**Kick-off: hinged tissue cassette for histology laboratories**

Histology laboratories need a single-use, perforated, hinged cassette to carry a small biopsy from the grossing bench to the wax block. We plan for 10 million a year, supplied with the lid attached and ready to load.

**Use.** The sample is shut inside and passes through formalin, ethanol, xylene and molten wax at up to 65 °C. The lid is then pulled off and discarded. The base is set on a wax mould, becomes the back of the block, and is held in a microtome clamp.

**What it must fit**
- Existing wax moulds and clamps take a base outline of 40 x 28 mm, within 0.5 mm. There is no formal standard.
- The base's upper side must seat flat in the clamp, which grips with up to 60 N.
- Pens and cassette printers need a writing face at 45 degrees, at least 24 x 6 mm.
- Shut height is 8 mm at most, for baskets and filing drawers.

**Targets**
- Take a sample of 25 x 20 mm, 3 mm thick.
- Leave at least a fifth of the area open above and below the sample, yet hold back any fragment over 1.2 mm across in every direction.
- Resist all the liquids named, and sink in each of them.
- Weigh no more than 4 g.
- Close with no more than 15 N and open with no more than 10 N, using one finger while the other hand holds the base. It must not open by itself in a basket, hot wax included.
- Open to at least 100 degrees. From 30 degrees up, the lid stays where it is left, so that both hands are free for loading.
- The lid comes off by hand, without tools, at no more than 10 N, but cannot come off while shut.

Processes and suppliers are open.

## Design

**What the use demands**

The cassette has two lives. As a shut box it must let liquid through, keep tissue in and stay closed. As an open base it must be a flat, accurate back for a wax block. The hinge and latch work only a few times, so they may be strained briefly, but not left under load in the pack. The worst loads are 15 N on the lid at closing and 60 N from the clamp.

**Decisions**

1. **Two pieces, with a lid that snaps on.** A one-piece box with a film hinge needs no assembly. But the film springs the lid back instead of leaving it where it is put, and tearing it off leaves a ragged edge on a face that the clamp may use. A separate hinge pin would add 10 million small parts a year. So the lid carries its own post and the base its socket.

2. **Acetal for both pieces.** Polystyrene dissolves in xylene. Polypropylene, at about 0.9 g/cm³, floats in formalin. Acetal resists the liquids named, sinks at 1.41 g/cm³ and is springy enough for snaps.

3. **Thin walls round a 29 x 26.4 x 5 mm compartment.** Side walls and lid plate are 0.8 mm, floor and writing face 0.9 mm. The whole cassette weighs 3.2 g; at 1.2 mm throughout it would pass 4 g (3.2 x 1.2 / 0.9 = 4.3 g). Low crossed ribs, 0.6 mm high, stiffen floor and lid. Beside the hinge, the rear wall runs straight down and is hollowed from below, which leaves about 1 mm on either side of the hollow. A single thin wall, stepped in under the rim, would leave the sole 40 - (3 - 0.9) = 37.9 mm long, 1.6 mm short of the least length allowed.

4. **Square pores of 1 mm at 1.68 x 1.75 mm pitch.** Each piece has four fields of 7 by 8, so 224 pores. Draft narrows them to 0.97 mm, which leaves about 207 mm² open out of 766 mm², or 27%. Round 1 mm holes at the same pitch would give only about 21%, hardly above the target. Pores of 1.2 mm would use up the whole retention limit. Wax also sets through the floor's pores and keys the block to the base.

5. **A skirt closes the seam.** It reaches 1.5 mm into the compartment, with nominal gaps of 0.2 mm at the sides and 0.3 mm at the ends. It also keeps the shut lid from sliding back off its hinge.

6. **A hood over the post, cradles under its ends.** Stub pivots in side holes would need side cores in the mould and would have to spread the side walls. Instead, a 1.4 mm post slides in from behind, under a 10 mm wide hood, and its ends snap over 0.15 mm beads on two cradles. The hood's roof is flush with the rim, so the bare base seats flat, and it ends at the rear edge. A hinge 1 mm further back would give that millimetre to the compartment, but the base would measure 41 mm, 0.5 mm over the limit. The lid's arms meet the beads at 140 degrees, which ends the swing.

7. **A friction brake that lets go when shut.** Detents would hold only set angles. A 2.5 mm wide rib under the hood bows the post by 0.15 mm.
   - Force: 12EIδ/(a²(3L − 4a)), with E = 2800 MPa, I = 0.189 mm⁴, L = 10 mm and a = 3.75 mm, gives 4.5 N.
   - Stress: 2.25 N x 3.75 mm / 0.27 mm³ = 31 MPa on the round post, and up to about 40 MPa where it is scalloped.
   - Holding moment: 0.2 x (4.5 + 4.5) N x 0.7 mm = 1.3 N mm. The lid's weight asks for about 0.2 N mm.

   Acetal creeps, so a post left bowed in the pack would lose this grip. A scallop 0.25 mm deep in its top faces the rib when the lid is shut and clears it by nearly 0.1 mm. The rib starts to bear at about 10 degrees and bows the post fully by about 50.

8. **A bevel inside the rear rim.** The skirt's chamfered corner swings at 2.2 mm from the hinge axis, while a square rim corner would stand 2.5 mm away and block it. The bevel clears it and keeps the wall over the socket at 0.8 mm. The lid's rear edge is cut back too: it swings at 2.1 mm and clears the rim's rounded outer corner, which stands 2.0 mm from the axis.

9. **A latch that twists a strip.** The tongue's barb reaches 0.3 mm under a shoulder 1.7 mm below the rim. The crest is only 1.85 mm below the plate. Bending a rigidly rooted 0.7 mm tongue there by 0.25 mm would strain it by 1.5 x 0.7 x 0.25 / 1.85² = 7.7%, too much. So a 9 x 1.4 mm window behind the tongue leaves a strip 1.4 mm wide and 0.8 mm thick, which twists. Haunches 12 mm wide carry the tongue's root past the window's ends.

10. **Two stops set the bite.** They stand on the skirt, 0.05 mm from the compartment's front wall, so the lid can lose only 0.05 mm of bite by moving forward. Errors in the lid's length go into the hinge's 0.2 mm of play.

11. **A lift tab at one front corner.** It is 8.5 mm wide and reaches 4.2 mm past the plate, over the falling writing face, where a finger gets under it. Lifting it twists the strip until the barb slips off.

12. **A hollow wedge under the writing face.** The 45 degree face is about 27 x 6.8 mm between its rounded edges. Two gussets tie it and the toe to the front wall, so part of a clamp's load on the toe goes straight into that wall.

**Making 10 million pairs**

- Both pieces are injection moulded in multi-cavity tools with a straight pull. Sixteen cavities at an assumed 10 s cycle make 5,760 an hour, so about 1,740 hours a year for each piece.
- Base: the tray is widest at its rim and the wedge at its sole, so the parting drops down each side wall along a seam slanted at 15 degrees. The hood is formed from below and the cradles from above, which avoids slides.
- Lid: the tool reaches the post through the rear notch and the barb through the window.
- Walls have 1 degree of draft, and steel that closes on steel in the slits has 3 degrees.
- Ejectors push on the ribs and on solid pads between pores. The pads clip eight of the 224 pores.
- Each pin gate sits in a 0.3 mm dimple, with its vestige 0.2 mm below the face, so the sole stays flat on the wax mould.
- There are no bought parts. Colour goes into the granulate.

**Assembly**

1. Degate and cool both pieces; inspect for blocked pores and missing barbs.
2. Set the base in a nest.
3. Bring the open lid from behind and push its post over the beads, at an estimated 7 N. Flared slits guide the arms.
4. Swing the lid down, leave it unlatched so that nothing is strained, and pack.

**Check against the brief**

- Outline: met. The walls measure 40 x 28 mm overall and, with their draft, 40 - 0.1 = 39.9 mm in length at the sole. The hinge stays within them. Below the hood, the rear wall stands about 2 mm further in over the middle 12.4 mm. Moulds and clamps that touch the rear wall there must be tried.
- Flat upper side: met; rim and hood are level.
- Clamp at 60 N: to be tested, with wax in the base.
- Writing face: met with the lid open. Shut, the tab hangs over one corner, so print with the lid open.
- Shut height: met, 6.95 mm at the tab.
- Sample: met. There is 26.8 x 24.3 mm inside the skirt, and 3.7 mm at the tightest point between ribs.
- Open area: met, 27%.
- Retention: met; the pores are the largest openings, at 1 mm.
- Liquids and sinking: met for those named. Long soaking in strong acid would harm acetal.
- Mass: met, 3.2 g.
- Closing: to be tested; estimated at 6 to 12 N, depending on friction.
- Opening: to be tested; estimated at 4 to 6 N.
- Staying shut: to be tested. In hot wax the latch holds about half as hard.
- Swing: met, 140 degrees.
- Staying where left: to be tested. The sums give a wide margin from about 50 degrees up, but almost none at 30, where the rib presses on the scallop's edge and pushes the lid toward shut. If moulded lids slip there, the scallop and rib must be reshaped to push less at that angle.
- Lid removal: to be tested; estimated at 6 N. The lid slides off only from about 40 degrees open; shut, the skirt locks it.

Two spots are worked hard. The latch strip sees an estimated 3 to 4% strain for a moment. The post's bow doubles to 0.3 mm as it snaps in, which by the sums above strains it by up to 2 x 40 / 2800 = 2.9% at the scallop. Acetal can take that for a moment, as it yields only at about 8% or more. Both spots need testing on moulded pieces.

design.py (build123d, millimetres) builds the pieces and their assembly, and ends with product, the parts list, where each made piece names the folder of its shop programs. Its other words: bodies: what moves as one, the first standing still; joints: a tree, each at 0 in the pose drawn; holds_by: the pair that keeps a setting, or hand, or load; flexible: thin and springy; stops: copies that meet at the end of a range; order: each copy with the way it comes from, and how far; show: about six seconds of the product at work; comes_out: pulls right out; bends: pressed aside as the other moves; yearly: how many are made in a year; spec: the ratings, loads, sizes and flows of such a product; turn: leaves its place by turning.

FILE: design.py
"""Hinged biopsy cassette: a base and a snap-on lid, both moulded in acetal with a straight pull."""
from math import acos, atan, cos, degrees, radians, sin, tan

from build123d import *


# Base; x runs from the rear lip to the toe of the writing face
LENGTH, WIDTH, HEIGHT = 40, 28, 5.9
WALL, PLATE = 0.9, 0.8
FLOOR = 0.9
DRAFT, SHUT_OFF = 1, 3  # degrees: on walls, and where steel closes on steel
CORNER_R, EDGE_R, ROOT_R = 1.5, 0.3, 0.2
WELL_X, WELL_L, WELL_W, WELL_R = 17.5, 29, 26.4, 0.3
REAR_ROOM_Y, REAR_ROOM_W = 10.1, 5.4  # two rooms in the rear wall, beside the hinge
LEDGE_X, FACE_ANGLE = 35, 45
SEAM_X, SEAM_ANGLE, SEAM_STEP = 34, 15, 0.15
SLOT_X, SLOT_L, SLOT_W = 33.25, 1.2, 12.8
CATCH_DROP = 1.7  # from the rim to the shoulder that takes the barb
GUSSET_Y, GUSSET_Z, GUSSET_T = 9, 0.6, 1  # two gussets in the hollow under the writing face

# Pore fields, alike in floor and lid
PORE, PITCH_X, PITCH_Y, COLUMNS, ROWS = 1, 1.68, 1.75, 8, 7
RIB_W, RIB_H = 1.3, 0.6
PAD_D = 1.5
BOSS_X, BOSS_D, BOSS_H = 7.3, 1.2, 0.1
DIMPLE_D, DIMPLE_H, GATE_D, VESTIGE = 1.6, 0.3, 0.6, 0.1  # the pin gate's vestige is sunk in a dimple

# Hinge
HINGE_X, POST_D = 1.2, 1.4  # the axis from the rear lip, and the post on it
PLAY = 0.2  # round the post, the arms and the skirt's sides
KNUCKLE_W = 10
BRAKE_W, BRAKE_BOW = 2.5, 0.15  # a rib in the knuckle bows the post of the open lid, which stays where it is left
SCALLOP_H = 0.25  # a scallop in the post frees it of the rib when the lid is shut
ARM_W, ARM_L, ARM_RISE = 1, 2.8, 25
CRADLE_REACH = 0.9
BEAD_X, BEAD_R, BEAD_H = 0.7, 0.25, 0.15  # the post's ends snap in over a bead on each cradle
MOUTH = 0.5  # lead-in of the slits
RELIEF_L, RELIEF_H = 1, 1.2  # bevel that thins the rear lip and lets the skirt swing out
OPEN = 41.5

# Lid; z = 0 is the face that lands on the rim
LID_REAR, LID_FRONT, NOTCH_W = 2.4, 34.8, 12.8
SKIRT_H, SKIRT_R = 1.5, 0.5
SKIRT_END_GAP, SKIRT_LEAD = 0.3, 0.3
STOP_Y, STOP_W, STOP_PLAY = 6, 1.5, 0.05  # two stops on the skirt place the lid by the front wall, and so set the barb's bite
STOP_LAND, STOP_RAMP = 0.3, 15  # the height that bears, and degrees of the lead-in off plumb
TAB_X, TAB_L, TAB_W, TAB_R, TAB_RISE = 31.5, 7.5, 8.5, 2.8, 0.25
WINDOW_X, WINDOW_L, WINDOW_W = 32, 1.4, 9
BLEND_R = 0.5  # where the latch's spring meets the plate and the tongue
TONGUE_W, TONGUE_H, TONGUE_ROOT, TONGUE_TIP = 8, 2.8, 0.7, 0.35
HAUNCH_W, HAUNCH_H = 12, 1.2  # the tongue's root fades out beyond the window's ends
BARB_BITE, BARB_PLAY = 0.3, 0.1  # reach under the shoulder, and room below it
BARB_BACK, BARB_RAMP, BARB_LAND = 10, 35, 0.1  # degrees of its back off level and its lead-in off plumb, and its crest

SLOPE, SHUT_SLOPE = tan(radians(DRAFT)), tan(radians(SHUT_OFF))
POST_R = POST_D / 2
SEAT_R = POST_R + PLAY
HINGE_DROP = SEAT_R + PLATE  # the knuckle's roof is flush with the rim, which seats in the microtome's clamp
HINGE_Z = HEIGHT - HINGE_DROP
PARTING_Z = HEIGHT - EDGE_R
WELL_REAR, WELL_FRONT = WELL_X - WELL_L / 2, WELL_X + WELL_L / 2
SLIT_W = ARM_W + 2 * PLAY
ARM_Y = (KNUCKLE_W + SLIT_W) / 2
FIELD_L, FIELD_W = (COLUMNS - 1) * PITCH_X + PORE, (ROWS - 1) * PITCH_Y + PORE
SKIRT_REAR = WELL_REAR + SKIRT_END_GAP
TONGUE_X = WINDOW_X + WINDOW_L
BEAD = Vector(-BEAD_X, BEAD_H - BEAD_R - POST_R)
CREST = Vector(SLOT_X + CATCH_DROP * SLOPE - BARB_BITE, -CATCH_DROP - BARB_PLAY - BARB_BITE * tan(radians(BARB_BACK)))
FULL_OPEN = 180 - ARM_RISE - degrees(atan(BEAD.X / BEAD.Y) - acos((POST_R + BEAD_R) / BEAD.length))  # the arms meet the beads
FROM_REAR = (Align.MIN, Align.CENTER)


def facing_down(z):
    return Plane((0, 0, z), x_dir=(1, 0, 0), z_dir=(0, 0, -1))


def pores(depth):
    """The steel posts of four fields of square pores; an ejector pad lies at the outer end of each field."""
    with BuildSketch(Plane((WELL_X, 0, 0))) as fields:
        with GridLocations(FIELD_L + RIB_W, FIELD_W + RIB_W, 2, 2), GridLocations(PITCH_X, PITCH_Y, COLUMNS, ROWS):
            Rectangle(PORE, PORE)
        with GridLocations(2 * FIELD_L + RIB_W - PORE - PITCH_X, FIELD_W + RIB_W, 2, 2):
            Circle(PAD_D / 2, mode=Mode.SUBTRACT)
    return extrude(fields.sketch, amount=depth, taper=DRAFT, mode=Mode.PRIVATE)


def seam():
    """The slanted step in the side walls, where the parting drops from the rim to the sole."""
    return Plane((SEAM_X, 0, 0), z_dir=(1, 0, tan(radians(SEAM_ANGLE))))


def tray():
    """The outside of the compartment: drafted walls, widest at the rim."""
    levels = [(0, HEIGHT * SLOPE), (HEIGHT, 0)]
    with BuildPart() as body:
        for z, rear in levels:
            with BuildSketch(Plane.XY.offset(z)), Locations((rear, 0)):
                RectangleRounded(LENGTH - rear, WIDTH - 2 * (HEIGHT - z) * SLOPE, CORNER_R, align=FROM_REAR)
        loft(ruled=True)
        fillet(body.edges().group_by(Axis.Z)[-1], EDGE_R)
        split(bisect_by=seam(), keep=Keep.BOTTOM)
    return body.part


def wedge(inset):
    """The block under the ledge and the writing face, set in from the outside by inset."""
    face = Plane((LEDGE_X, 0, HEIGHT), z_dir=(sin(radians(FACE_ANGLE)), 0, cos(radians(FACE_ANGLE))))
    with BuildPart() as body:
        with BuildSketch(), Locations((WELL_X, 0)):
            RectangleRounded(LENGTH - WELL_X - inset, WIDTH - 2 * (SEAM_STEP + inset), CORNER_R - inset, align=FROM_REAR)
        extrude(amount=HEIGHT - inset, taper=DRAFT)
        split(bisect_by=face.offset(-inset), keep=Keep.BOTTOM)
    return body.part


def nose():
    """Ledge and writing face, with rounded edges."""
    with BuildPart() as body:
        add(wedge(0))
        fillet([edge for edge in body.edges() if edge.bounding_box().min.Z > EDGE_R], EDGE_R)
        split(bisect_by=seam(), keep=Keep.TOP)
    return body.part


def hollow():
    # The room under the writing face, open below, less its gussets and the latch shoulder
    with BuildPart() as room:
        add(wedge(WALL))
        split(bisect_by=Plane((WELL_FRONT + PLATE, 0, HEIGHT), z_dir=(1, 0, -SLOPE)), keep=Keep.TOP)
        with BuildSketch(facing_down(HEIGHT)), Locations((LEDGE_X, GUSSET_Y), (LEDGE_X, -GUSSET_Y)):
            Rectangle(2 * (LENGTH - LEDGE_X), GUSSET_T)
        extrude(amount=HEIGHT - GUSSET_Z, taper=DRAFT, mode=Mode.SUBTRACT)
        with BuildSketch(facing_down(HEIGHT)), Locations((SLOT_X, 0)):
            Rectangle(SLOT_L, SLOT_W - WALL)
        extrude(amount=CATCH_DROP, taper=DRAFT, mode=Mode.SUBTRACT)
    return room.part


def slits():
    """Room for the lid's two arms: flared at the rear, its floor the cradle with its bead, rising toward the compartment."""
    deep = HINGE_DROP + POST_R + WALL
    half = SLIT_W / 2 + (HINGE_DROP + POST_R) * SHUT_SLOPE
    rear, front = -HINGE_X - MOUTH, SKIRT_REAR - HINGE_X
    with BuildPart() as room:
        with BuildSketch(Plane.XY.offset(HEIGHT)):
            with Locations((HINGE_X, ARM_Y)):
                Polygon((front, -half), (front, half), (MOUTH - HINGE_X, half), (rear, half + 2 * MOUTH),
                        (rear, -half - 2 * MOUTH), (MOUTH - HINGE_X, -half), align=None)
            mirror(about=Plane.XZ)
        extrude(amount=-deep, taper=SHUT_OFF)
        with BuildSketch(Plane.XZ.shift_origin((HINGE_X, 0, HINGE_Z))):
            Polygon((rear, -deep), (front, -deep), (front, (front - POST_R) * tan(radians(ARM_RISE)) - POST_R), (POST_R, -POST_R),
                    (rear, -POST_R), align=None)
            with Locations(BEAD):
                Circle(BEAD_R)
        extrude(amount=WIDTH / 2, both=True, mode=Mode.SUBTRACT)
    return room.part


def rear_rooms():
    """The rooms in the rear wall on either side of the hinge, open below, which keep it thin."""
    rear = HEIGHT * SLOPE + WALL
    with BuildPart() as room:
        with BuildSketch(), Locations((rear, REAR_ROOM_Y), (rear, -REAR_ROOM_Y)):
            Rectangle(WELL_REAR - WALL - rear, REAR_ROOM_W, align=FROM_REAR)
        extrude(amount=HEIGHT - PLATE, taper=DRAFT)
        # Their roof follows the bevel inside the rim
        with BuildSketch(Plane.XZ), Locations((WELL_REAR, HEIGHT - 2 * PLATE)):
            Polygon((-2 * RELIEF_L, RELIEF_H), (RELIEF_L, -2 * RELIEF_H), (RELIEF_L, RELIEF_H), align=None)
        extrude(amount=WIDTH / 2, both=True, mode=Mode.SUBTRACT)
    return room.part


def dimple(plane):
    """The recess that keeps a gate's vestige below the face."""
    with BuildPart() as recess:
        with BuildSketch(plane):
            Circle(DIMPLE_D / 2)
        extrude(amount=DIMPLE_H, taper=45)
        with BuildSketch(plane.offset(DIMPLE_H - VESTIGE)):
            Circle(GATE_D / 2)
        extrude(amount=VESTIGE, mode=Mode.SUBTRACT)
    return recess.part


def make_base():
    hinge = Plane.XZ.shift_origin((HINGE_X, 0, HINGE_Z))
    with BuildPart() as base:
        add([tray(), nose()])
        add(hollow(), mode=Mode.SUBTRACT)

        # Compartment, and ribs with their ejector bosses
        with BuildSketch(facing_down(HEIGHT)), Locations((WELL_X, 0)):
            RectangleRounded(WELL_L, WELL_W, WELL_R)
        extrude(amount=HEIGHT - FLOOR, taper=DRAFT, mode=Mode.SUBTRACT)
        fillet(base.edges(Select.LAST).group_by(Axis.Z)[0], ROOT_R)
        with BuildSketch(Plane.XY.offset(FLOOR)), Locations((WELL_X, 0)):
            Rectangle(WELL_L, RIB_W)
            Rectangle(RIB_W, WELL_W)
        extrude(amount=RIB_H, taper=DRAFT)
        with BuildSketch(Plane.XY.offset(FLOOR + RIB_H)), Locations((WELL_X - BOSS_X, 0), (WELL_X + BOSS_X, 0)):
            Circle(BOSS_D / 2)
        extrude(amount=BOSS_H, taper=DRAFT)

        # Latch slot
        with BuildSketch(facing_down(HEIGHT)), Locations((SLOT_X, 0)):
            Rectangle(SLOT_L, SLOT_W, align=FROM_REAR)
        extrude(amount=CATCH_DROP, taper=DRAFT, mode=Mode.SUBTRACT)

        # Knuckle: a hood over the post, open to the rear and below
        with BuildSketch(hinge):
            with BuildLine():
                RadiusArc((0, SEAT_R), (SEAT_R, 0), SEAT_R)
                Polyline((SEAT_R, 0), (SEAT_R + HINGE_Z * SLOPE, -HINGE_Z), (-HINGE_DROP, -HINGE_Z), (-HINGE_DROP, SEAT_R), (0, SEAT_R))
            make_face()
        extrude(amount=ARM_Y + ARM_W / 2, both=True, mode=Mode.SUBTRACT)

        # Brake rib with a lead-in
        with BuildSketch(hinge):
            Polygon((SLOPE - HINGE_X, SEAT_R), (BEAD.X, POST_R - BRAKE_BOW), (SEAT_R, POST_R - BRAKE_BOW), (SEAT_R, SEAT_R), align=None)
        extrude(amount=BRAKE_W / 2, both=True)

        # Cradles under the ends of the post
        for side in (1, -1):
            with BuildSketch(hinge.offset(side * ARM_Y)):
                Polygon((-CRADLE_REACH, 0), (-CRADLE_REACH + SLOPE, -POST_R - PLATE), (POST_D, -POST_R - 2 * PLATE), (POST_D, 0), align=None)
            extrude(amount=SLIT_W / 2, both=True)
        add(slits(), mode=Mode.SUBTRACT)
        with BuildSketch(Plane.XZ), Locations((WELL_REAR, HEIGHT)):
            Polygon((-RELIEF_L, 0), (RELIEF_L, -2 * RELIEF_H), (RELIEF_L, 0), align=None)
        extrude(amount=WELL_W / 2 - 2 * RELIEF_H * SLOPE, both=True, mode=Mode.SUBTRACT)

        add(rear_rooms(), mode=Mode.SUBTRACT)
        add(dimple(Plane((WELL_X, 0, 0))), mode=Mode.SUBTRACT)
        add(pores(FLOOR).mirror(Plane.XY.offset(FLOOR / 2)), mode=Mode.SUBTRACT)
    return base.part


def tab_relief():
    """The room under the lift tab, which keeps it as thin as the plate."""
    with BuildPart() as room:
        with BuildSketch():
            with Locations((TAB_X + PLATE, TAB_W - WIDTH / 2 - PLATE)):
                Rectangle(TAB_L, TAB_W, align=(Align.MIN, Align.MAX))
            with Locations((LID_FRONT, TAB_W - WIDTH / 2)):
                Rectangle(TAB_L, 2 * PLATE, align=FROM_REAR)
        extrude(amount=TAB_RISE, taper=DRAFT)
    return room.part


def tongue():
    """The latch's tongue between two haunches; its barb faces the rear."""
    neck_z = CREST.Y + (TONGUE_X - CREST.X) * tan(radians(BARB_BACK))
    tip_x = CREST.X + (TONGUE_H + CREST.Y - BARB_LAND) * tan(radians(BARB_RAMP))
    root_x, tip_y = TONGUE_X + TONGUE_ROOT, TONGUE_W / 2 - TONGUE_H * SHUT_SLOPE
    with BuildPart() as hook:
        with BuildSketch(Plane.XZ) as section:
            Polygon((TONGUE_X, 0), (TONGUE_X + neck_z * SLOPE, neck_z), CREST, (CREST.X, CREST.Y - BARB_LAND), (tip_x, -TONGUE_H),
                    (tip_x + TONGUE_TIP, -TONGUE_H), (root_x, 0), (LID_FRONT, 0), (root_x, EDGE_R), align=None)
            fillet(section.vertices().sort_by_distance((root_x, 0))[0], ROOT_R)
            fillet(section.vertices().sort_by_distance((TONGUE_X, neck_z))[0], ROOT_R / 2)
        extrude(amount=HAUNCH_W / 2, both=True)
        with BuildSketch(Plane.YZ) as outline:
            armpit = (TONGUE_W / 2 - HAUNCH_H * SHUT_SLOPE, -HAUNCH_H)
            Polygon((0, 0), (0, -TONGUE_H), (tip_y, -TONGUE_H), armpit, (HAUNCH_W / 2, 0), align=None)
            fillet(outline.vertices().sort_by_distance(armpit)[0], BLEND_R)
            mirror(about=Plane.YZ)
        extrude(amount=LENGTH, mode=Mode.INTERSECT)
    return hook.part


def make_lid():
    hinge = Plane.XZ.shift_origin((HINGE_X, 0, -HINGE_DROP))
    with BuildPart() as lid:
        # Plate, notched for the knuckle
        with BuildSketch() as outline:
            with Locations((LID_REAR, 0)):
                Rectangle(LID_FRONT - LID_REAR, WIDTH, align=FROM_REAR)
            fillet(outline.vertices().group_by(Axis.X)[0], CORNER_R)
            fillet(outline.vertices().group_by(Axis.X)[-1], 2 * EDGE_R)
        extrude(amount=PLATE, taper=DRAFT)
        fillet(lid.edges().group_by(Axis.Z)[-1], EDGE_R)
        with BuildSketch(facing_down(PLATE)):
            Rectangle(2 * (SKIRT_REAR + PLATE * SLOPE), NOTCH_W + 2 * PLATE * SLOPE)
        extrude(amount=PLATE, taper=DRAFT, mode=Mode.SUBTRACT)

        # Lift tab, stepped up from the plate
        with BuildSketch() as tab:
            with Locations((TAB_X, -WIDTH / 2)):
                Rectangle(TAB_L, TAB_W, align=Align.MIN)
            fillet(tab.vertices().group_by(Axis.X)[-1], TAB_R)
        extrude(amount=PLATE + TAB_RISE, taper=DRAFT)
        fillet(lid.edges().group_by(Axis.Z)[-1], EDGE_R / 2)
        add(tab_relief(), mode=Mode.SUBTRACT)

        # Skirt with its lead-in and its stops, ribs, and the dimple
        with BuildSketch(facing_down(0)), Locations((WELL_X, 0)):
            RectangleRounded(WELL_L - 2 * SKIRT_END_GAP, WELL_W - 2 * PLAY, SKIRT_R)
        extrude(amount=SKIRT_H, taper=DRAFT)
        chamfer(lid.edges().group_by(Axis.Z)[0], SKIRT_LEAD)
        setback = (SKIRT_H - STOP_LAND) * tan(radians(STOP_RAMP))
        for side in (1, -1):
            with BuildSketch(Plane.XZ.offset(side * STOP_Y)), Locations((WELL_FRONT - STOP_PLAY, 0)):
                Polygon((0, 0), (-PLATE, 0), (-PLATE, -SKIRT_H), (-setback, -SKIRT_H), (-STOP_LAND * SLOPE, -STOP_LAND), align=None)
            extrude(amount=STOP_W / 2, both=True)
        with BuildSketch(Plane.XY.offset(-SKIRT_H)), Locations((WELL_X, 0)):
            Rectangle(2 * (FIELD_L + SKIRT_H * SLOPE) + RIB_W, 2 * (FIELD_W + SKIRT_H * SLOPE) + RIB_W)
        extrude(amount=SKIRT_H, taper=DRAFT, mode=Mode.SUBTRACT)
        with BuildSketch(facing_down(0)), Locations((WELL_X, 0)):
            Rectangle(WELL_L - 2 * PLATE, RIB_W)
            Rectangle(RIB_W, WELL_W - PLATE)
        extrude(amount=RIB_H, taper=DRAFT)
        add(dimple(Plane((WELL_X, 0, PLATE), z_dir=(0, 0, -1))), mode=Mode.SUBTRACT)

        # Latch: the window lets the mould form the barb, and leaves a strip that twists as the tongue's spring
        add(tongue())
        with BuildSketch(facing_down(PLATE)) as window, Locations((WINDOW_X + WINDOW_L / 2, 0)):
            Rectangle(WINDOW_L + 2 * PLATE * SLOPE, WINDOW_W + 2 * PLATE * SLOPE)
            fillet(window.vertices().group_by(Axis.X)[-1], BLEND_R)
            fillet(window.vertices().group_by(Axis.X)[0], ROOT_R)
        extrude(amount=PLATE, taper=DRAFT, mode=Mode.SUBTRACT)

        # Post between two arms that reach back from the skirt
        with BuildSketch(hinge):
            Circle(POST_R)
        extrude(amount=ARM_Y + ARM_W / 2, both=True)
        with BuildSketch(Plane.YZ.offset(HINGE_X)), Locations((0, POST_R - HINGE_DROP + SCALLOP_H)):
            Ellipse(KNUCKLE_W / 2, 2 * SCALLOP_H)
        extrude(amount=SEAT_R, both=True, mode=Mode.SUBTRACT)
        for side in (1, -1):
            with BuildSketch(hinge.offset(side * ARM_Y)):
                Rectangle(ARM_L, POST_D, rotation=ARM_RISE, align=FROM_REAR)
            extrude(amount=ARM_W / 2, both=True)

        add(pores(PLATE), mode=Mode.SUBTRACT)
    return lid.part


LID_PLACE = Pos(HINGE_X, 0, HINGE_Z) * Rot(Y=-OPEN) * Pos(-HINGE_X, 0, HINGE_DROP)

if __name__ == "__main__":
    assembly = Compound(children=[
        Location() * make_base(),  # Base-1
        Location(LID_PLACE) * make_lid(),  # Lid-1
    ])


def on_lid(x, y, z):
    return list((LID_PLACE * Pos(x, y, z)).position)


def act(name, joint, grip_at, curve):
    """One thing that a hand does to the lid while the other holds the base; curve: joint value against newtons."""
    return {"act": name, "joint": joint, "from": curve[0][0], "to": curve[-1][0], "grip": "Lid-1", "at": grip_at,
            "hold": "Base-1", "by": [PAIR], "curve": curve, "source": "worked"}


def carry(name, mate, travel, newtons):
    """The base is taken by its side walls and lifted, or lowered if newtons is negative."""
    return {"act": name, "mate": mate, "from": 0, "to": travel, "grip": "Base-1", "at": [WELL_X, -WIDTH / 2, HEIGHT / 2],
            "by": ["weight"], "curve": [[0, newtons], [travel, newtons]], "source": "worked"}


PAIR = ["Lid-1", "Base-1"]
SHUT, WIDE, LID_OFF = -OPEN, round(FULL_OPEN) - OPEN, 30
AT_TAB = on_lid(TAB_X + TAB_L - TAB_R / 2, (TAB_W - WIDTH) / 2, TAB_RISE)
AT_LATCH = on_lid(TONGUE_X + TONGUE_ROOT, 0, PLATE)
AT_EDGE = on_lid(WELL_X, -WIDTH / 2, PLATE / 2)
PINK = {"material": "acetal (POM)", "finish": "#f5aec0 plastic"}
product = {
    "name": "Hinged biopsy cassette",
    "yearly": 10_000_000,
    "pieces": {"Base": {"folder": "base", **PINK}, "Lid": {"folder": "lid", "flexible": True, **PINK}},
    "bends": [PAIR],
    "bodies": {"base": ["Base-1"], "lid": ["Lid-1"]},
    # The lid slides off only when it is about 40 degrees open or more: nearer shut, its skirt locks it in
    # Wide open, the arms rest on the beads; bending the lid back beyond that is the other way to take it off
    "joints": [{"name": "lid", "type": "turn-slide", "on": "base", "moves": "lid", "at": [HINGE_X, 0, HINGE_Z],
                "axis": [-1, 0, 0], "about": [0, -1, 0], "range": {"turn": [SHUT, WIDE], "slide": [0, LID_OFF]},
                "holds_by": PAIR, "comes_out": True}],
    "stops": [{"joint": "lid.turn", "at": SHUT, "between": PAIR}],
    "order": [{"put": ["Base-1"]}, {"put": ["Lid-1"], "from": [-1, 0, 0], "travel": LID_OFF}],
    "show": [{"move": {"lid.turn": WIDE}, "seconds": 1}, {"move": {"lid.turn": SHUT}, "seconds": 1.6},
             {"move": {"lid.turn": WIDE}, "seconds": 1.6}, {"move": {"lid.slide": LID_OFF / 2}, "seconds": 0.8},
             {"move": {"lid.slide": 0}, "seconds": 0.8}, {"move": {"lid.turn": 0}, "seconds": 0.7}],
    "spec": {
        "size": [LENGTH, WIDTH, None], "grams": 3.2,
        "mates": [],  # wax moulds and microtome clamps take the customary outline, which has no formal standard
        "wetted": PAIR, "meets": ["water", "formalin", "ethanol", "xylene", "paraffin wax"], "range_c": [-20, 65],
        "acts": [
            carry("lift", "bench", 50, 0.03),
            act("swing lid open to load", "lid.turn", AT_TAB, [[0, 0.04], [WIDE, 0.03]]),
            act("press lid shut until it clicks", "lid.turn", AT_LATCH,
                [[WIDE, 0.04], [SHUT + 25, 0], [SHUT + 4, 0], [SHUT + 3.4, 0.7], [SHUT + 1.7, 0.2], [SHUT + 0.5, 6.3], [SHUT + 0.4, 2.8],
                 [SHUT + 0.3, 3.9], [SHUT + 0.2, 0], [SHUT, 0]]),
            carry("lift out of the basket", "processor basket", 30, 0.03),
            act("pry lid open at its tab", "lid.turn", AT_TAB,
                [[SHUT, 0], [SHUT + 0.2, 0.01], [SHUT + 1.8, 4.8], [SHUT + 2.1, 0.3], [SHUT + 4, 0.01], [0, 0.04], [WIDE, 0.03]]),
            act("pull lid off its hinge", "lid.slide", AT_EDGE, [[0, 2], [0.15, 2], [0.3, 6], [0.7, 3.4], [0.9, -2], [1.2, 0], [LID_OFF, 0]]),
            act("snap a loose lid on", "lid.slide", AT_EDGE, [[LID_OFF, 0], [1.2, 0], [0.95, 7], [0.7, 3.4], [0.3, -0.3], [0.15, 2], [0, 2]]),
            carry("set base on the wax mould", "wax mould", 10, -0.02),
        ],
    },
}
